**Duplex fibre-optic keystone outlet for wall frames**

**Who needs it and why**
- Installers bring multimode fibre (50 or 62.5 µm core) to desks and need an outlet for a patch cord in front and the building cable behind.

**Scope**
- A passive duplex coupler in a keystone insert, with a face plate.
- The insert must also fit existing keystone panels, and the coupler alone must fit sheet-metal patch panels.

**Fixed interfaces**
- LC duplex to IEC 61754-20 on both sides: 1.25 mm ferrules, 6.25 mm pitch.
- Wall frame: module face 45 × 22.5 mm, up to 0.2 mm under. The frame seats it 8.2 mm behind the face. Frame edge 4.5 mm thick, catching edges 41 mm apart, 20 mm clear width. The frame hides the module's sides.
- Keystone opening: takes an insert face of 14.5 × 16 mm, within 0.2; catching edges 19.35 mm apart and 14.9 mm wide, 8.2 mm behind the face; seat at 9.9 mm.
- Patch panel: 1.6 mm sheet, 13.3 × 9.7 mm cut-out.

**Targets**
- At most 35 mm deep behind the face and 5 mm in front, as delivered.
- At most 0.5 dB loss, also after 500 matings.
- Plugging force 20 N; pull on a latched cord 40 N, from either side.
- Module and insert release by hand, without tools, at 20 N of finger force or less.
- The insert can't be fitted in our plate the wrong way round.
- All four ports stay closed to dust until used.
- Face free of sink marks, with no opening but the keystone's.
- Indoor use, −20 to +60 °C.

**Volume and maker**
- 100,000 a year.
- A plastics moulder with a small press shop. Its moulds can have side cores but no lifters.

## Design

**What the brief comes down to**

Two fibre cores of 50 µm must meet on one axis, while hands push with 20 N and cords pull with 40 N. These loads cross three snap joints: coupler to insert, insert to plate, plate to frame. Each joint has two sides, so a 40 N pull puts about 20 N on each catch. At 60 °C a plastic spring under constant load creeps, so every snap must lie relaxed once it is shut.

**Decisions**

1. **Three nested units.** One moulding for plate and coupler would save parts, but would fit neither existing keystone panels nor patch panels. So a coupler snaps into a keystone holder, and the holder into a plate.

2. **Straight through, with no fibre inside.** An internal fibre could turn the rear port aside, but a bend of some 30 mm radius would fill the 35 mm depth. Two LC faces back to back make a coupler 29.2 mm long. With its optical plane 13.5 mm behind the face, it stands 1.1 mm out in front and reaches 28.1 mm behind.

3. **A bought sleeve aligns the ferrules.** A moulded bore that is 20 µm off would shift a core by 40% of its 50 µm. A slit zirconia sleeve, its bore a few micrometres under 1.25 mm, grips both ferrules instead. Bronze would be simpler, but wears sooner over 500 matings.

4. **The sleeve floats.** Two identical PA6 sleeve holders lie back to back. Their 1.8 mm bores leave the 1.62 mm sleeve 0.18 mm of play on diameter. Together they are 7.0 mm long between lips, for a sleeve of 6.8. The lips narrow to 1.42 mm: a ferrule passes, the sleeve doesn't. PA6 flows into the 0.55 mm tube walls. It also grows with moisture, and the play takes that up.

5. **The housing is split across the fibres.** A lengthwise split would run a seam through the bays and latch faces. A split at the optical plane lets each bay be cored from both ends, and opens pockets for the sleeve holders. Its seam carries the cord pull, so both halves have a collar with a weld all round: 40 N on about 22 mm² is under 2 MPa.

6. **Glass-filled PBT for the housings.** The plugs' four ears bear on slot faces 10 mm from the optical plane. Each face offers about 0.9 mm of width, so an ear 1 mm high presses with 10 N / 0.9 mm² = 11 MPa. Bays are 4.65 mm square at the waist and 4.75 at the ends.

7. **A steel clip holds the coupler.** Moulded tongues 0.8 mm thick and 6.7 long, catching by most of their thickness, would be strained 1.5 × 0.8 × 0.73 / 6.7² = 2.0% in the cut-out, too near the breaking strain of this resin. Tongues of 0.3 mm spring strip, leaning out by 5°, catch by 0.48 mm and see 1.5 × 0.3 × 0.48 / 6.7² = 0.5%, about 900 MPa, so the strip must be full hard. In 0.2 mm strip they would buckle at about 21 N each, too near the 20 N of a cord pull. They stand 1.83 mm from the collar and so grip 1.6 mm, either the patch panel or matching ledges in the holder.

8. **The holder has a wedge and one latch.** Two latches would need two flexing sides. A fixed wedge hooks in first, 1 mm deep, and the latch swings home behind the other ledge by 0.8 mm. The latch is about 1.07 mm thick and bends over about 8.6 mm: 1.5 × 1.07 × 0.8 / 8.6² = 1.7% strain, under the 2.5% or so usual for PC-ABS snaps. A closed bezel, about 0.1 mm clear of the coupler, steadies it against a sideways pull on the cord.

9. **The plate has two arms.** Each 1.1 mm catch overlaps the frame by 0.9 mm. A thick arm root would sink the face, so the neck thins to 0.9 mm on a 1.5 mm floor, with two 0.9 mm gussets behind it. Braces stop the arms when pinched.

10. **The same braces refuse a reversed holder.** Turned round, its latch would pass outside the socket's short end. Instead its tip lands on a brace with the holder still 4.4 mm short of its seat.

11. **The socket's undercuts open sideways.** Without lifters, the rooms under its ledges must be reached through a long wall. That leaves three openings in this wall, which the frame hides, and none in the face.

12. **Four friction plugs are to keep dust out.** Spring shutters would add small moving parts to each port. Each plug grips a sleeve tube and has a web across its bore. A round plug would leave the bay's corners and the latch channel open, about 17 mm² a port. So each plug also fills the port's section, with a key in the latch channel, to 1.5 mm beyond the ears' slots. It goes in only one way round.

**Making the pieces**

- **Plate and keystone holder:** PC-ABS, injection moulded with side cores. Most walls have 0.5° of draft.
- **Housing halves:** PBT-GF30, injection moulded, with a side core for the latch slots. The front half needs two more for the clip's seats.
- **Sleeve holders:** PA6, precision moulded. Stepped pins form bores and lips.
- **Clip:** type 301 spring strip, pierced, bent and cut off in a progressive die, then tumbled.
- **Dust plugs:** TPE, moulded in many cavities, with opposed pins that leave the web.
- **Bought:** the two zirconia sleeves, 1.25 × 1.62 × 6.8 mm.

**Putting it together**

1. Lay the front housing joint upward and seat a sleeve holder in it.
2. Drop in both sleeves, then add the second sleeve holder, each one's peg in the other's hole.
3. Add the rear housing on its two pins and weld the collar. Check that the sleeves float.
4. Spread the clip over the front housing until its cheeks drop into their seats.
5. Push the coupler into the holder from behind until the tongues click.
6. Hook the holder's wedge into the plate and swing the latch home.
7. Push on the four dust plugs, each with its key in the latch channel.

**Check against the brief**

- **LC faces:** pitch 6.25 mm, met; fit to be tested with reference plugs.
- **Frame:** met. The plate is 45 × 22.5 mm at its rim and 44.86 × 22.36 at its face, with 0.1 mm of play behind the 4.5 mm edge. Its 17.1 mm socket clears the 20 mm width.
- **Keystone opening:** met. The face is 14.53 × 15.93 mm and the catches lie 8.1 mm deep.
- **Patch panel:** met for size, 13.1 × 9.5 mm, with 0.23 mm of nominal end play. There only the cheeks' grip keeps the clip's strap on; in the holder, ribs shut it in.
- **Depth:** met, 30.0 mm behind the face and 3.0 in front, with dust plugs.
- **Loss and 500 matings:** to be tested.
- **20 N push and 40 N pull:** to be tested, both in the plate and in a patch panel. There are three weak spots, and a plastic catch that slips must be undercut:
  - The frame loads each arm's catch about 1.7 mm outside the neck's centre line and 8.5 mm above its middle. That turns the arm inward, so the square catch needs a friction coefficient of about 0.2 to hold.
  - A pull from the rear loads the holder's latch about 0.9 mm outside its centre line, which also bends it inward. Holding it takes a friction coefficient of about 1.5 × 0.9 / 8.6 = 0.16.
  - A pull from the rear loads each tongue 0.58 mm off its root. Unpropped, that is 20 × 0.58 / 0.045 mm³ = 260 MPa, or about 340 MPa as the tongue bows, well under the strip's yield of about 965 MPa. The free tongue buckles at about 70 N. These sums take the root as rigid, but the cheek's narrow rim around it gives a little. In the plate, the socket's wall props the tongue after about 0.3 mm. In a patch panel nothing does.
- **Release by hand:** to be tested. I estimate 4 N for each arm. The holder's latch is flat and wants a fingernail: about 15 N at the socket's edge, but over 20 N from 1 mm further back. It must be made longer before moulds are cut.
- **Wrong way round:** met by the braces or, if the holder is slid toward the socket's long end, by the plate's floor, 1.5 mm short of the seat.
- **Dust:** to be tested. Each plug closes its sleeve tube and fills its port but for a gap of about 0.06 mm. Round an outline of 27 mm, that leaves 27 × 0.06 = 1.6 mm² open, against about 17 with a round plug. Dust finer than the gap may still creep in.
- **Face:** no opening but the keystone's, met. Sink is to be tested: the socket's long end wall is 1.2 mm thick at the floor, 80% of it; the sill at its short end is 1.8 mm, and the side core must cut it down; the braces are 1.05 mm, because thinner ones may not fill; and the plate is gated into its thinner rim.
- **Temperature:** to be tested. Arms, latch and tongues lie relaxed when shut.
- **Volume:** 100,000 a year takes 400,000 plugs and 200,000 sleeve holders; cavities and press time are still to be worked out.

The arms' strain also stays open. I estimate about 2% as they pass the frame, with local peaks near 3.5% at the gussets, over the usual 2.5%. A hard pinch against the braces twists the necks, and their corners may whiten. The gussets must become shallower, and a second brace must meet each arm's other rib.

design.py (build123d, millimetres) builds the pieces and their assembly, and ends with product, the parts list, where each made piece names the folder of its shop programs. Its other words: bodies: what moves as one, the first standing still; joins: how the copies of a body hold; joints: a tree, each at 0 in the pose drawn; holds_by: the pair that keeps a setting, or hand, or load; flexible: thin and springy; stops: copies that meet at the end of a range; order: each copy with the way it comes from, and how far; show: about six seconds of the product at work; stands: false if it is held, hung or bolted down; mounted: what a wall, door or bench holds; comes_out: pulls right out; limbs: a latch, tab or flap that bends as part of its piece; yearly: how many are made in a year; spec: the ratings, loads, sizes and flows of such a product; turn: leaves its place by turning.

FILE: design.py
"""LC duplex coupler in a keystone holder and a 45 x 22.5 snap-in plate.

Each piece has its own z along the fibres, x along the plate and y across it.
Drafted sizes are given at the wide end.
"""
from math import cos, radians, sin, tan

from build123d import *


DRAFT, PLAY, SNUG = 0.5, 0.1, 0.05
SLOPE = tan(radians(DRAFT))

# Plate: half module of the 45 mm system; z = 0 is its face
PLATE_L, PLATE_W, PLATE_D, PLATE_R, EDGE_R = 45, 22.5, 8.2, 0.5, 0.3
WALL, FLOOR = 1.2, 1.5
BLOCK_X, BLOCK_L, BLOCK_Y, BLOCK_D = 19, 3, 7.5, 7.7
HOLE, HOLE_X, HOLE_Y = 1.8, 20.7, 5.7
ARM_W, ARM_X, ARM_T, ARM_END, RECESS_W = 7.2, 20.3, 1.3, 23.4, 7.6
ROOT_T, ROOT_R = 0.9, 0.4  # the arm bends below its ribs, and thins to 0.6 of the floor so that the face doesn't sink
ROOT_L, ROOT_Z, ROOT_PITCH = 1.5, 12, 2.7  # two gussets, as thin, stiffen its inner side
RIB_T, RIB_X, RIB_Z = 1, 16.5, 7  # below its ribs the arm is narrower by their thickness, so that side cores can end them
STOP_X, STOP_Z, STOP_T, STOP_L = 16.1, 16, 1.05, 1.2  # a brace from each end of the socket, as thin as will fill, stops the arm and turns away a reversed keystone
CATCH_H, CATCH_Z, CATCH_LAND, CATCH_END, CATCH_STEP = 1.1, 12.8, 0.3, 15.4, 0.2
SOCKET_X0, SOCKET_X1, SOCKET_W, LEAD_IN = -9.8, 14.2, 17.1, 1
OPENING_L, OPENING_W = 19.35, 14.9  # keystone catch opening
LEDGE_W, SILL_Z = 14, 2.7  # a window lies under the wedge's ledge
GROOVE_Z, SHELF_T = 5.3, 1.3  # groove under the hook's ledge
WINDOW_L, WINDOW_W, WINDOW_LAND = 16.5, 14.7, 0.4  # keystone window

# Keystone holder: z = 0 is its face, flush with the plate's
NOSE_L, NOSE_W, NOSE_D, HOLDER_R = 16.1, 14.7, 9.9, 0.4  # drafted to the keystone face of 14.5 x 16
HOLDER_W, HOLDER_D, TAIL_D, TAIL_BEVEL, NOTCH_D = 16.7, 15.1, 19, 1.8, 12
ROOM_L, ROOM_W, PASSAGE_L = 13.1, 13.45, 9.7
GUIDE_L, GUIDE_T, GUIDE_PITCH, GUIDE_BEVEL = 2, 1.4, 9.65, 1
MOUTH_L, MOUTH_W, LIP_T, MOUTH_BEVEL = 9.5, 12.65, 1.8, 0.2  # a closed bezel, sized at its face, about 0.1 clear of the coupler all round
SLOT_W, SLOT_END, GUSSET = 9.4, 10.4, 2.2  # side windows for the clip's tongues, which latch wherever the clip lies in its seat
HOOK_W, HOOK_D, HOOK_LAND = 12, 8.1, 0.4  # keystone catches, 8.1 behind the face
WEDGE_H, WEDGE_FOOT = 1, 5.6
LATCH_X = 11.3  # the latch lies against its ledge, so that the holder has no side play
LATCH_T, LATCH_TIP, LATCH_ROOT, HOOK_H = 1.15, 5.5, 17.8, 0.8

# Coupler halves: z = 0 is the optical plane; LC duplex bays to IEC 61754-20
BODY_L, BODY_W, HALF_D, BODY_R = 9.5, 12.9, 14.6, 0.25
FRONT_W, SNOUT_Z = 13.1, 11.6  # the front half slides in the holder with 0.1 a side, and steps down to the clip's span where it enters the bezel
SEAT_RUN = 0.7  # the cheeks' seats run on toward the strap, so that the cheeks drop in before the strap lands
COLLAR_W, COLLAR_T, COLLAR_BEVEL = 14.9, 1.5, 0.9
PITCH, AXIS_X = 6.25, 1.4
BAY, WAIST_Z, WAIST_L = 4.65, 7.7, 2.4  # drafted both ways from a parallel waist, to 4.75 at mouth and floor
RAIL_GAP, CHANNEL_W = 3.6, 2.75
RAIL_X, SHOULDER_X, CHANNEL_X = -1.8, -2.9, -3.9
GROOVE_L, GROOVE_H, GROOVE_D = 1.1, 0.25, 2
LATCH_FACE, EAR_L, EAR_W, EAR_PITCH = 10, 3, 1, 3.55
SCALLOP_R, FLUTE_W, RAMP_Z, RAMP_H, RAMP_L, RAMP_ANGLE = 2.6, 0.8, 12.2, 0.35, 1.8, 12
DIMPLE_L, DIMPLE_W, DIMPLE_H, DIMPLE_Z = 2, 0.9, 0.3, 5
PIN_D, PIN_H, PIN_X, PIN_Y = 1.2, 0.8, -3.1, 5.3  # pins locate the weld
BEAD_W, BEAD_H, BEAD_ANGLE, BEAD_INSET = 0.5, 0.35, 30, 0.2  # the weld's ridge runs all round the collar

# Sleeve holder to IEC 61754-20, and the standard LC split sleeve for 1.25 ferrules
WEB_L, WEB_W, WEB_T = 4.7, 11.8, 0.8
TUBE_D, TUBE_H, TUBE_BORE, TUBE_LIP, LIP_BORE = 2.9, 4.05, 1.8, 0.55, 1.42
TUBE_BEVEL, BORE_BEVEL = 0.15, 0.25
PEG_D, PEG_H, PEG_X, PEG_Y, PEG_PLAY = 1, 0.7, 2.7, 4.9, 0.02
SLEEVE_D, SLEEVE_BORE, SLEEVE_L, SLEEVE_SLIT = 1.62, 1.25, 6.8, 0.2

# Panel clip, placed as on its coupler half
CLIP_T, CLIP_R, CLIP_SPAN, CLIP_X = 0.3, 1.2, 12.5, 4.4
CHEEK_L, CHEEK_D, CHEEK_Z, CHEEK_R, STRAP_W = 6, 8.6, 6.5, 0.3, 4
TONGUE_W, TONGUE_ROOT, TONGUE_L, TONGUE_ANGLE, TONGUE_GAP = 3, 10, 6.7, 5, 0.4  # leans just enough to catch by its whole end, as thicker strip may bend less

# Dust plug: z = 0 is its tip
PLUG_L, PLUG_TIP_D, PLUG_NECK_D = 15.7, 4.3, 4.5
HEAD_D, HEAD_T, HEAD_BORE, HEAD_R, FLARE_L = 5.8, 0.9, 2.8, 0.2, 0.9
PLUG_BORE, PLUG_WEB_Z, PLUG_WEB_T = 3, 7, 0.9
GRIP, GRIP_Z = 0.2, 1  # the bore narrows from its mouth to the web, and grips and seals on the tube
PLUG_FILL_Z = 4.7  # from here to its head the plug fills the port, latch channel included; the ears' slots end 1.5 further out

BAYS = [(AXIS_X, s * PITCH / 2) for s in (1, -1)]
NECK_W = ARM_W - 2 * RIB_T
LEDGE_X0 = -NOSE_L / 2
LEDGE_X1 = LEDGE_X0 + OPENING_L
LEDGE_Z = HOOK_D + PLAY
POCKET_D = WEB_T + SNUG
BAY_RUN = HALF_D - WAIST_Z - WAIST_L / 2
BAY_END = BAY + 2 * BAY_RUN * SLOPE


def level(z):
    return Plane.XY.offset(z)


def arm_notches():
    """The room beside the right arm's neck; its bevelled end is the foot of the ribs."""
    with BuildPart() as notches:
        with BuildSketch(Plane.YZ.offset(RIB_X - PLAY)):
            neck, recess = NECK_W / 2, RECESS_W / 2
            Polygon((neck, FLOOR), (recess, FLOOR), (recess, RIB_Z + recess - neck), (neck, RIB_Z), align=None)
            mirror(about=Plane.YZ)
        extrude(amount=PLATE_L / 2)
    return notches.part


def root_gussets():
    """Two gussets on the inner side of the right arm's neck."""
    inner = ARM_X - ARM_T
    with BuildPart() as gussets:
        with BuildSketch(Plane.XZ):
            Polygon((inner - ROOT_L, FLOOR), (inner, FLOOR), (inner, ROOT_Z), align=None)
        extrude(amount=NECK_W / 2, both=True)
        with BuildSketch(level(FLOOR)), GridLocations(0, ROOT_PITCH, 1, 2):
            Rectangle(PLATE_L, ROOT_T)
        extrude(amount=ROOT_Z, taper=DRAFT, mode=Mode.INTERSECT)
    return gussets.part


def spring_arm():
    """A tapered blade with two ribs; the edge of the frame goes behind its square catch."""
    notches, gussets, height, crest = arm_notches(), root_gussets(), ARM_END - RIB_Z, ARM_X + CATCH_H
    root = ARM_X - ARM_T - (ARM_END - FLOOR) * SLOPE
    with BuildPart() as arm:
        with BuildSketch(Plane.XZ):  # ribs
            Polygon((RIB_X, RIB_Z), (ARM_X - ARM_T, RIB_Z), (ARM_X - ARM_T, ARM_END), align=None)
        extrude(amount=ARM_W, both=True)
        with BuildSketch(level(ARM_END)):
            Rectangle(PLATE_L, NECK_W + 2 * height * SLOPE)
        extrude(amount=-height, taper=DRAFT, mode=Mode.SUBTRACT)
        with BuildSketch(Plane.XZ) as blade:
            Polygon((root, FLOOR), (root - 1, FLOOR), (root - 1, FLOOR / 2), (ARM_X + 1, FLOOR / 2), (ARM_X + 1, FLOOR), (root + ROOT_T, FLOOR),
                    (ARM_X, RIB_Z), (ARM_X, CATCH_Z), (crest, CATCH_Z), (crest, CATCH_Z + CATCH_LAND), (ARM_X + CATCH_STEP, CATCH_END), (ARM_X, CATCH_END),
                    (ARM_X, ARM_END), (ARM_X - ARM_T, ARM_END), align=None)
            fillet(blade.vertices().group_by(Axis.Y)[1].sort_by(Axis.X)[1:3], ROOT_R)
            fillet(blade.vertices().group_by(Axis.Y)[-1].sort_by(Axis.X)[-1], EDGE_R)
        extrude(amount=ARM_W, both=True)
        with BuildSketch():
            Rectangle(PLATE_L, ARM_W + 2 * RIB_Z * SLOPE)
        extrude(amount=ARM_END, taper=DRAFT, mode=Mode.INTERSECT)
        add(notches, mode=Mode.SUBTRACT)
        add(gussets)
    return arm.part


def ledge_rooms():
    # the rooms under the socket's ledges run out through the lower walls, as side cores stand in for lifters
    top, near, far = LEDGE_Z + 1, LEDGE_X1 - 3 * PLAY, SOCKET_X1 - WALL
    with BuildPart() as rooms:
        with BuildSketch(Plane.XZ.offset(PLATE_W / 2)):
            for x0, x1, z0, z1 in ((SOCKET_X0 - 2 * PLAY, LEDGE_X0 + 3 * PLAY, SILL_Z, top), (near, far, GROOVE_Z, top), (near, far, FLOOR, GROOVE_Z - SHELF_T)):
                Polygon((x0, z0), (x1, z0), (x1, z1), (x0, z1), align=None)
        extrude(amount=-(PLATE_W + LEDGE_W) / 2, taper=DRAFT)
        split(bisect_by=level(LEDGE_Z), keep=Keep.BOTTOM)
        fillet(rooms.edges().filter_by(Axis.X).group_by(Axis.Y)[-1], PLATE_R)
    return rooms.part


def make_plate():
    arm, rooms, edge = spring_arm(), ledge_rooms(), WINDOW_L / 2
    with BuildPart() as plate:
        with BuildSketch(level(PLATE_D)):  # tray
            RectangleRounded(PLATE_L, PLATE_W, PLATE_R)
        extrude(amount=-PLATE_D, taper=DRAFT)
        fillet(plate.edges().group_by(Axis.Z)[0], EDGE_R)
        with BuildSketch(level(PLATE_D)):
            RectangleRounded(PLATE_L - 2 * WALL, PLATE_W - 2 * WALL, PLATE_R)
        extrude(amount=FLOOR - PLATE_D, taper=DRAFT, mode=Mode.SUBTRACT)
        fillet(plate.edges().filter_by_position(Axis.Z, FLOOR - PLAY, FLOOR + PLAY), EDGE_R)
        with BuildSketch(level(FLOOR)), GridLocations(2 * BLOCK_X + BLOCK_L, 0, 2, 1):  # a block at each end
            Rectangle(BLOCK_L, 2 * BLOCK_Y)
        extrude(amount=BLOCK_D - FLOOR, taper=DRAFT)
        with BuildSketch(level(BLOCK_D)):  # the end walls step down to the blocks
            Rectangle(2 * PLATE_L, 2 * (BLOCK_Y + PLAY))
        extrude(amount=PLATE_D, mode=Mode.SUBTRACT)
        with BuildSketch(level(FLOOR)):  # recesses for the arms
            Rectangle(2 * PLATE_L, RECESS_W)
        extrude(amount=PLATE_D, mode=Mode.SUBTRACT)
        with BuildSketch(level(BLOCK_D)), GridLocations(2 * HOLE_X, 2 * HOLE_Y, 2, 2):  # square holes
            Rectangle(HOLE, HOLE)
        extrude(amount=FLOOR - BLOCK_D, taper=DRAFT, mode=Mode.SUBTRACT)
        add([arm, arm.mirror(Plane.YZ)])
        with BuildSketch(level(FLOOR)), Locations(((SOCKET_X0 + SOCKET_X1) / 2, 0)):  # keystone socket
            RectangleRounded(SOCKET_X1 - SOCKET_X0, SOCKET_W, PLATE_R)
        extrude(amount=NOSE_D - FLOOR, taper=DRAFT)
        with BuildSketch(level(FLOOR)), Locations((0, (RIB_T - ARM_W) / 2)):  # braces, in line with the arms' lower ribs
            Rectangle(2 * STOP_X, STOP_T)
        extrude(amount=STOP_Z - FLOOR, taper=DRAFT)
        with BuildSketch(Plane.XZ):
            Polygon((SOCKET_X0 - STOP_L, NOSE_D), (LEDGE_X1 + LEAD_IN, NOSE_D), (STOP_X - STOP_L, STOP_Z), (STOP_L - STOP_X, STOP_Z), align=None)
        extrude(amount=ARM_W, mode=Mode.SUBTRACT)
        with BuildSketch(level(NOSE_D)), Locations(((LEDGE_X0 + LEDGE_X1) / 2, 0)):
            Rectangle(OPENING_L, OPENING_W)
        extrude(amount=FLOOR - NOSE_D, taper=DRAFT, mode=Mode.SUBTRACT)
        with BuildSketch(Plane.XZ):  # lead-in for the latch
            Polygon((LEDGE_X1 - LEAD_IN, NOSE_D - 2 * LEAD_IN), (LEDGE_X1 + LEAD_IN, NOSE_D), (LEDGE_X1 - LEAD_IN, NOSE_D), align=None)
        extrude(amount=OPENING_W / 2, both=True, mode=Mode.SUBTRACT)
        with BuildSketch(Plane.XZ):  # window, bevelled behind so that the holder can swing in
            Polygon((-edge, 0), (edge, 0), (edge, WINDOW_LAND), (edge + FLOOR - WINDOW_LAND, FLOOR), (-edge, FLOOR), align=None)
        extrude(amount=WINDOW_W / 2, both=True, mode=Mode.SUBTRACT)
        add(rooms, mode=Mode.SUBTRACT)
    return plate.part


def tongue_slots():
    """A window in each narrow wall of the nose; the clip's tongues bear on their gusseted rear ends."""
    with BuildPart() as slots:
        with BuildSketch(Plane.XZ.offset(FRONT_W / 2 - PLAY)) as slot:
            with Locations((0, LIP_T)):
                Rectangle(SLOT_W, SLOT_END - LIP_T, align=(Align.CENTER, Align.MIN))
            chamfer(slot.vertices().group_by(Axis.Y)[-1], GUSSET)
            fillet(slot.vertices(), HOLDER_R)
        extrude(amount=HOLDER_W)
        mirror(about=Plane.XZ)
    return slots.part


def make_keystone_holder():
    slots, side, passage, guides = tongue_slots(), NOSE_L / 2 - PLAY, PASSAGE_L / 2, PASSAGE_L + GUIDE_L - PLAY
    with BuildPart() as holder:
        with BuildSketch(level(NOSE_D)):  # nose
            RectangleRounded(NOSE_L, NOSE_W, HOLDER_R)
        extrude(amount=-NOSE_D, taper=DRAFT)
        with BuildSketch(level(NOSE_D)):  # body, whose shoulders bear on the socket
            RectangleRounded(NOSE_L, HOLDER_W, HOLDER_R)
        extrude(amount=TAIL_D - NOSE_D, taper=DRAFT)
        with BuildSketch(level(TAIL_D)):  # room for the coupler
            Rectangle(ROOM_L, ROOM_W)
        extrude(amount=LIP_T - TAIL_D, taper=DRAFT, mode=Mode.SUBTRACT)
        with BuildSketch():  # mouth
            Rectangle(MOUTH_L, MOUTH_W)
        extrude(amount=LIP_T, taper=-DRAFT, mode=Mode.SUBTRACT)
        chamfer(holder.edges(Select.LAST).group_by(Axis.Z)[-1].filter_by(Axis.X).filter_by(lambda edge: abs(edge.length - MOUTH_L) < PLAY), MOUTH_BEVEL)
        with BuildSketch(level(LIP_T)), GridLocations(guides, GUIDE_PITCH, 2, 2):  # guide ribs
            Rectangle(GUIDE_L, GUIDE_T)
        extrude(amount=HOLDER_D - LIP_T, taper=DRAFT)
        with BuildSketch(level(LIP_T)), GridLocations(guides, (ROOM_W + GUIDE_PITCH) / 2, 2, 2):  # corner posts stiffen the nose
            Rectangle(GUIDE_L, (ROOM_W - GUIDE_PITCH) / 2 + 2 * PLAY)
        extrude(amount=NOSE_D - LIP_T, taper=DRAFT)
        with BuildSketch(Plane.XZ):  # lead-in on the ribs
            x = passage + GUIDE_BEVEL
            Polygon((0, HOLDER_D - x), (x, HOLDER_D), (-x, HOLDER_D), align=None)
        extrude(amount=(GUIDE_PITCH + GUIDE_T) / 2, both=True, mode=Mode.SUBTRACT)
        with BuildSketch(Plane.XZ):  # notch for the collar; only the latch's side runs on
            Polygon((-NOSE_L, HOLDER_D), (-passage, HOLDER_D), (PLAY / 2 - passage, NOTCH_D), (passage - PLAY / 2, NOTCH_D),
                    (passage, TAIL_D - TAIL_BEVEL), (passage + TAIL_BEVEL, TAIL_D), (-NOSE_L, TAIL_D), align=None)
        extrude(amount=HOLDER_W, both=True, mode=Mode.SUBTRACT)
        add(slots, mode=Mode.SUBTRACT)
        with BuildSketch(Plane.XZ):  # fixed wedge, and hooked latch with a round root
            crest, inner = -NOSE_L / 2 - WEDGE_H, LATCH_X - LATCH_T
            Polygon((-side, WEDGE_FOOT), (-side, HOOK_D), (crest, HOOK_D), (crest, HOOK_D - HOOK_LAND), align=None)
            with BuildLine():
                root = LATCH_ROOT - (inner - side) / 2
                Polyline((inner, root), (inner + PLAY, LATCH_TIP), (inner + PLAY + LATCH_T / 2, LATCH_TIP), (LATCH_X + HOOK_H, HOOK_D - HOOK_LAND),
                         (LATCH_X + HOOK_H, HOOK_D), (LATCH_X, HOOK_D), (LATCH_X - PLAY, TAIL_D), (side, TAIL_D), (side, root))
                ThreePointArc((side, root), ((side + inner) / 2, LATCH_ROOT), (inner, root))
            make_face()
        extrude(amount=HOOK_W / 2, both=True)
    return holder.part


def ear_slots():
    """Four slots whose end faces hold the plugs' latches, and the dimple between the bays."""
    with BuildPart() as slots:
        with BuildSketch(Plane.YZ.offset(SHOULDER_X + PLAY)), Locations((0, LATCH_FACE - EAR_L / 2)):
            with GridLocations(PITCH, 0, 2, 1), GridLocations(EAR_PITCH, 0, 2, 1):
                Rectangle(EAR_W, EAR_L)
        extrude(amount=-BODY_L / 2)
        with BuildSketch(Plane.YZ.offset(DIMPLE_H - BODY_L / 2)), Locations((0, DIMPLE_Z)):
            Rectangle(DIMPLE_W, DIMPLE_L)
        extrude(amount=-BODY_L / 2)
    return slots.part


def collar_outline(inset=0):
    with BuildSketch() as collar:
        Rectangle(BODY_L, COLLAR_W)
        chamfer(collar.vertices(), COLLAR_BEVEL)
        if inset:
            offset(amount=-inset, kind=Kind.INTERSECTION)
    return collar.sketch


def housing_half(width):
    collar, slots = collar_outline(), ear_slots()
    with BuildPart() as half:
        extrude(collar, COLLAR_T)
        with BuildSketch(level(COLLAR_T)):  # body
            RectangleRounded(BODY_L, width, BODY_R)
        extrude(amount=HALF_D - COLLAR_T, taper=DRAFT)
        with BuildSketch(), Locations(*BAYS):  # square bays
            Rectangle(BAY, BAY)
        extrude(amount=HALF_D, mode=Mode.SUBTRACT)
        for way in (1, -1):
            with BuildSketch(level(WAIST_Z + way * (WAIST_L / 2 + BAY_RUN))), Locations(*BAYS):
                Rectangle(BAY_END, BAY_END)
            extrude(amount=-way * BAY_RUN, taper=DRAFT, mode=Mode.SUBTRACT)
        with BuildSketch(level(HALF_D)):  # key: between the rails, under the shoulders, latch channel
            for x0, x1, gap in ((RAIL_X, AXIS_X, RAIL_GAP), (SHOULDER_X, RAIL_X, BAY_END), (CHANNEL_X, SHOULDER_X, CHANNEL_W)):
                with Locations(((x0 + x1) / 2, 0)), GridLocations(0, PITCH, 1, 2):
                    Rectangle(x1 - x0, gap)
        extrude(amount=COLLAR_T - HALF_D, taper=DRAFT, mode=Mode.SUBTRACT)
        for radius, across in ((SCALLOP_R, COLLAR_W), (SCALLOP_R + PLAY, FLUTE_W)):  # room to press the plugs' levers, and the divider's flute
            with BuildSketch(Plane.XZ), Locations((CHANNEL_X, HALF_D)):
                Circle(radius)
            extrude(amount=across / 2, both=True, mode=Mode.SUBTRACT)
        with BuildSketch(level(RAMP_Z)), Locations((CHANNEL_X - RAMP_H, 0)), GridLocations(0, PITCH, 1, 2):  # ramp that presses the lever down
            Rectangle(RAMP_L, CHANNEL_W - PLAY, align=(Align.MIN, Align.CENTER))
        extrude(amount=-RAMP_L, taper=RAMP_ANGLE, mode=Mode.SUBTRACT)
        add(slots, mode=Mode.SUBTRACT)
        with BuildSketch(), Locations((AXIS_X, 0)):  # pocket for the sleeve holder
            Rectangle(WEB_L + PLAY, WEB_W + PLAY)
        extrude(amount=POCKET_D, mode=Mode.SUBTRACT)
    return half.part


def make_rear_housing():
    half, foot, crest = housing_half(BODY_W), collar_outline(BEAD_INSET), collar_outline(BEAD_INSET + BEAD_W - BEAD_H * tan(radians(BEAD_ANGLE)))
    with BuildPart() as housing:
        extrude(foot, -BEAD_H, taper=BEAD_ANGLE)  # the ridge is drawn as moulded, so it stands in the front half; welding melts it flat
        extrude(Pos(0, 0, -BEAD_H) * crest, BEAD_H, taper=BEAD_ANGLE, mode=Mode.SUBTRACT)
        add(half)
        with BuildSketch(level(HALF_D)), Locations((AXIS_X + (BAY_END - GROOVE_L) / 2, 0)), GridLocations(0, PITCH, 1, 2):  # corner grooves
            Rectangle(GROOVE_L, BAY_END + 2 * GROOVE_H)
        extrude(amount=-GROOVE_D, taper=DRAFT, mode=Mode.SUBTRACT)
        with BuildSketch(), Locations((PIN_X, PIN_Y), (PIN_X, -PIN_Y)):
            Circle((PIN_D - SNUG) / 2)
        extrude(amount=-PIN_H)
    return housing.part


def make_front_housing():
    half = housing_half(FRONT_W)
    with BuildPart() as housing:
        add(half)
        with BuildSketch(), Locations((PIN_X, PIN_Y), (PIN_X, -PIN_Y)):
            Circle(PIN_D / 2)
        extrude(amount=PIN_H + 2 * PLAY, mode=Mode.SUBTRACT)
        with BuildSketch(Plane.YZ):  # drafted snout
            Polygon((CLIP_SPAN / 2, SNOUT_Z), (FRONT_W, SNOUT_Z), (FRONT_W, HALF_D), (CLIP_SPAN / 2 - (HALF_D - SNOUT_Z) * SLOPE, HALF_D), align=None)
            mirror(about=Plane.YZ)
        extrude(amount=BODY_L, both=True, mode=Mode.SUBTRACT)
        for s in (1, -1):  # seats for the clip's cheeks and strap
            with BuildSketch(Plane.XZ.offset(s * CLIP_SPAN / 2)), Locations((SEAT_RUN / 2, CHEEK_Z)):
                Rectangle(CHEEK_L + SEAT_RUN + 2 * PLAY, CHEEK_D + 2 * PLAY)
            extrude(amount=s, mode=Mode.SUBTRACT)
        with BuildSketch(level(CHEEK_Z)):
            Rectangle(BODY_L, COLLAR_W, align=(Align.MIN, Align.CENTER))
            RectangleRounded(2 * CLIP_X, CLIP_SPAN, CLIP_R, mode=Mode.SUBTRACT)
        extrude(amount=STRAP_W / 2 + PLAY, both=True, mode=Mode.SUBTRACT)
    return housing.part

def make_sleeve_holder():
    """Two of these lie back to back, each with its peg in the other's hole; the sleeves float in the bores, behind the lips."""
    tube, bore, lip, step = TUBE_D / 2, TUBE_BORE / 2, LIP_BORE / 2, TUBE_H - TUBE_LIP
    with BuildPart() as insert:
        with BuildSketch():
            with Locations((AXIS_X, 0)):
                Rectangle(WEB_L, WEB_W)
            with Locations(*BAYS):
                Circle(tube, mode=Mode.SUBTRACT)
            with Locations((PEG_X, -PEG_Y)):
                Circle(PEG_D / 2, mode=Mode.SUBTRACT)
        extrude(amount=WEB_T)
        for bay in BAYS:  # tubes, with a lead-in for the sleeve and one for the ferrule
            with BuildSketch(Plane(bay, x_dir=(1, 0, 0), z_dir=(0, -1, 0))):
                Polygon((bore + BORE_BEVEL, 0), (tube, 0), (tube, TUBE_H - TUBE_BEVEL), (tube - TUBE_BEVEL, TUBE_H), (lip + BORE_BEVEL, TUBE_H),
                        (lip, TUBE_H - BORE_BEVEL), (lip, step), (bore, step), (bore, BORE_BEVEL), align=None)
            revolve(axis=Axis((*bay, 0), (0, 0, 1)))
        with BuildSketch(), Locations((PEG_X, PEG_Y)):
            Circle((PEG_D - PEG_PLAY) / 2)
        extrude(amount=-PEG_H)
        chamfer(insert.edges().group_by(Axis.Z)[0], TUBE_BEVEL)
    return insert.part


def make_split_sleeve():
    with BuildPart() as sleeve:
        with BuildSketch():
            Circle(SLEEVE_D / 2)
            Circle(SLEEVE_BORE / 2, mode=Mode.SUBTRACT)
            Rectangle(SLEEVE_D, SLEEVE_SLIT, align=(Align.MIN, Align.CENTER), mode=Mode.SUBTRACT)
        extrude(amount=SLEEVE_L / 2, both=True)
    return sleeve.part


def make_panel_clip():
    cheek, a = CLIP_SPAN / 2, radians(TONGUE_ANGLE)
    with BuildPart() as clip:
        with BuildSketch(level(CHEEK_Z)):  # strap
            RectangleRounded(2 * (CLIP_X + CLIP_T), CLIP_SPAN + 2 * CLIP_T, CLIP_R + CLIP_T)
            RectangleRounded(2 * CLIP_X, CLIP_SPAN, CLIP_R, mode=Mode.SUBTRACT)
            with Locations((CHEEK_L / 2, 0)):
                Rectangle(BODY_L, COLLAR_W, align=(Align.MIN, Align.CENTER), mode=Mode.INTERSECT)
        extrude(amount=STRAP_W / 2, both=True)
        with BuildSketch(Plane.XZ.offset(-cheek)):  # cheek and its window
            with Locations((0, CHEEK_Z)):
                RectangleRounded(CHEEK_L, CHEEK_D, CHEEK_R)
            with Locations((0, TONGUE_ROOT)):
                Rectangle(TONGUE_W + 2 * TONGUE_GAP, TONGUE_L + TONGUE_GAP, align=(Align.CENTER, Align.MAX), mode=Mode.SUBTRACT)
        extrude(amount=-CLIP_T)
        with BuildSketch(Plane.YZ):  # tongue, pointing at the collar
            y, z = cheek + TONGUE_L * sin(a), TONGUE_ROOT - TONGUE_L * cos(a)
            Polygon((cheek, TONGUE_ROOT), (y, z), (y + CLIP_T * cos(a), z + CLIP_T * sin(a)), (cheek + CLIP_T, TONGUE_ROOT), align=None)
        extrude(amount=TONGUE_W / 2, both=True)
        mirror(about=Plane.XZ)
    return clip.part


def make_dust_plug():
    bore, grip, rim, web = PLUG_BORE / 2, (TUBE_D - GRIP) / 2, PLUG_L - HEAD_T, PLUG_WEB_Z + PLUG_WEB_T
    side, rail, lever, top = BAY_END / 2 - SNUG, RAIL_GAP / 2 - SNUG, CHANNEL_W / 2 - SNUG, PLUG_L - HEAD_T / 2
    neck, ear, foot = RAIL_X - SNUG - AXIS_X, SHOULDER_X + SNUG - AXIS_X, CHANNEL_X + SNUG - AXIS_X
    outline = [(side, side), (-side, side), (-side, rail), (neck, rail), (neck, side), (ear, side), (ear, lever), (foot, lever)]
    with BuildPart() as plug:
        with BuildSketch(level(top)):  # the port's section, drafted like the port
            Polygon(*outline, *[(x, -y) for x, y in reversed(outline)], align=None)
        extrude(amount=PLUG_FILL_Z - top, taper=DRAFT)
        with BuildSketch():  # room for the round core, which overlaps it
            Circle(PLUG_TIP_D / 2 - PLAY)
        extrude(amount=PLUG_L, mode=Mode.SUBTRACT)
        with BuildSketch(Plane.XZ) as section:
            Polygon((bore, 0), (PLUG_TIP_D / 2, 0), (PLUG_NECK_D / 2, rim - FLARE_L), (HEAD_D / 2, rim), (HEAD_D / 2, PLUG_L), (HEAD_BORE / 2, PLUG_L),
                    (HEAD_BORE / 2 - PLAY, web), (0, web), (0, PLUG_WEB_Z), (grip - SNUG, PLUG_WEB_Z), (grip, GRIP_Z), align=None)
            fillet(section.vertices().group_by(Axis.Y)[-1], HEAD_R)
        revolve(axis=Axis.Z)
    return plug.part


MIDDLE = PLATE_W / 2
MODULE = Location((0, 0, MIDDLE), (90, 0, 0))
REAR = MODULE * Pos(0, 0, NOTCH_D + COLLAR_T)
FRONT = REAR * Rot(180, 0, 0)
PLUG_SEATS = [end * Pos(*bay, WEB_T) for end in (FRONT, REAR) for bay in BAYS]

if __name__ == "__main__":
    sleeve_holder, sleeve, plug = make_sleeve_holder(), make_split_sleeve(), make_dust_plug()
    assembly = Compound(children=[
        MODULE * make_plate(),  # Plate-1
        MODULE * make_keystone_holder(),  # Keystone holder-1
        FRONT * make_front_housing(),  # Front housing-1
        REAR * make_rear_housing(),  # Rear housing-1
        *[end * sleeve_holder for end in (FRONT, REAR)],  # Sleeve holder
        *[REAR * Pos(*bay) * sleeve for bay in BAYS],  # Split sleeve
        FRONT * make_panel_clip(),  # Panel clip-1
        *[seat * plug for seat in PLUG_SEATS],  # Dust plug
    ])

TO_FRONT, TO_REAR = [0, 1, 0], [0, -1, 0]
PLUG_PULL, ARM_BEND, LATCH_BEND, SWING = 18, 7.5, 8, 15
ARM_HINGE, LATCH_HINGE = FLOOR + ROOT_L, LATCH_ROOT - LATCH_T

product = {
    "name": "LC duplex multimode coupler in a 45 x 22.5 keystone module",
    "yearly": 100000,
    "pieces": {
        "Plate": {"folder": "plate", "material": "PC-ABS", "finish": "#fafafa plastic"},
        "Keystone holder": {"folder": "keystone_holder", "material": "PC-ABS", "finish": "#f7f6f8 plastic"},
        "Front housing": {"folder": "front_housing", "material": "PBT-GF30", "finish": "#d0b88e plastic"},
        "Rear housing": {"folder": "rear_housing", "material": "PBT-GF30", "finish": "#d0b88e plastic"},
        "Sleeve holder": {"folder": "sleeve_holder", "material": "PA6", "finish": "#d0b88e plastic"},
        "Split sleeve": {"bought": "LC split alignment sleeve, zirconia, 1.25 x 1.62 x 6.8", "material": "ceramic", "finish": "white plastic", "grams": 0.03},  # its bore is a few microns under size
        "Panel clip": {"folder": "panel_clip", "material": "stainless spring steel 301", "finish": "stainless steel", "flexible": True},
        "Dust plug": {"folder": "dust_plug", "material": "TPE", "finish": "#f8f5fa plastic"},
    },
    "bodies": {"module": ["Plate-1"], **{f"plug {k}": [f"Dust plug-{k}"] for k in (1, 2, 3, 4)}},
    "joins": [
        ["Rear housing-1", "Front housing-1", "weld"],  # ultrasonic; it shuts in the sleeve holders and sleeves
        ["Panel clip-1", "Front housing-1", "snap"],  # the holder's ribs then shut its strap in
        ["Panel clip-1", "Keystone holder-1", "snap"],
        ["Keystone holder-1", "Plate-1", "snap"],
    ],
    "joints": [{"name": f"pull {k}", "type": "slide", "on": "module", "moves": f"plug {k}", "at": list(seat.position),
                "axis": TO_FRONT if k < 3 else TO_REAR, "range": [0, PLUG_PULL], "comes_out": True,
                "holds_by": [f"Dust plug-{k}", f"Sleeve holder-{(k + 1) // 2}"]} for k, seat in enumerate(PLUG_SEATS, 1)],
    "limbs": [
        *[{"name": name, "of": "Plate-1", "box": [[x0, -ARM_W / 2 - PLAY, ARM_HINGE], [x1, ARM_W / 2 + PLAY, ARM_END + 1]],
           "at": [s * (ARM_X - ARM_T), -ARM_HINGE, MIDDLE], "axis": [0, 0, -s], "range": [0, ARM_BEND]}
          for name, s, x0, x1 in (("left arm", -1, -PLATE_L / 2, PLAY - RIB_X), ("right arm", 1, RIB_X - PLAY, PLATE_L / 2))],
        {"name": "latch", "of": "Keystone holder-1", "box": [[LATCH_X - LATCH_T - PLAY, -HOOK_W, 0], [LATCH_X + 1, HOOK_W, LATCH_HINGE]],
         "at": [LATCH_X - LATCH_T / 2, -LATCH_HINGE, MIDDLE], "axis": [0, 0, 1], "range": [0, LATCH_BEND]},
    ],
    "stops": [{"joint": arm, "at": ARM_BEND, "between": [arm, "Plate-1"]} for arm in ("left arm", "right arm")],
    "order": [
        {"group": "coupler", "steps": [
            {"put": ["Front housing-1"]},
            {"put": ["Sleeve holder-1"], "from": TO_REAR, "travel": 8},
            {"put": ["Split sleeve-1", "Split sleeve-2"], "from": TO_REAR, "travel": 8},
            {"put": ["Sleeve holder-2"], "from": TO_REAR, "travel": 8},
            {"put": ["Rear housing-1"], "from": TO_REAR, "travel": 10},
            {"put": ["Panel clip-1"], "from": [1, 0, 0], "travel": 12}]},
        {"group": "keystone", "steps": [{"put": ["Keystone holder-1"]}, {"put": ["@coupler"], "from": TO_REAR, "travel": 24}]},  # the tongues fold and spring out
        {"put": ["Plate-1"]},
        {"put": ["@keystone"], "turn": {"at": [LEDGE_X0, -NOSE_D, MIDDLE], "axis": [0, 0, -1], "angle": SWING},
         "path": [[0.6, 0, 0], [0, -28, 0]]},  # the wedge hooks in first, then the latch swings home
        {"put": ["Dust plug-1", "Dust plug-2"], "from": TO_FRONT, "travel": PLUG_PULL},
        {"put": ["Dust plug-3", "Dust plug-4"], "from": TO_REAR, "travel": PLUG_PULL},
    ],
    "show": [
        {"move": {"pull 3": PLUG_PULL, "pull 4": PLUG_PULL}, "seconds": 1.2},
        {"move": {"latch": LATCH_BEND}, "seconds": 0.6},
        {"move": {"latch": 0}, "seconds": 0.4},
        {"move": {"left arm": ARM_BEND, "right arm": ARM_BEND}, "seconds": 0.7},
        {"move": {"left arm": 0, "right arm": 0}, "seconds": 0.4},
        {"move": {"pull 1": PLUG_PULL, "pull 2": PLUG_PULL}, "seconds": 1.2},
        {"move": {f"pull {k}": 0 for k in (1, 2, 3, 4)}, "seconds": 1.5},
    ],
    "stands": False,
    "mounted": ["Plate-1"],  # its two catches hold it in a frame of the 45 mm system
    "spec": {"size": [PLATE_L, None, PLATE_W],
             "loads": [{"on": "Front housing-1", "newtons": 20, "way": TO_REAR},  # plugging in a duplex cord
                       {"on": "Rear housing-1", "newtons": 20, "way": TO_FRONT},
                       {"on": "Front housing-1", "newtons": 40, "way": TO_FRONT},  # rated pull on a latched cord
                       {"on": "Rear housing-1", "newtons": 40, "way": TO_REAR}]},
}
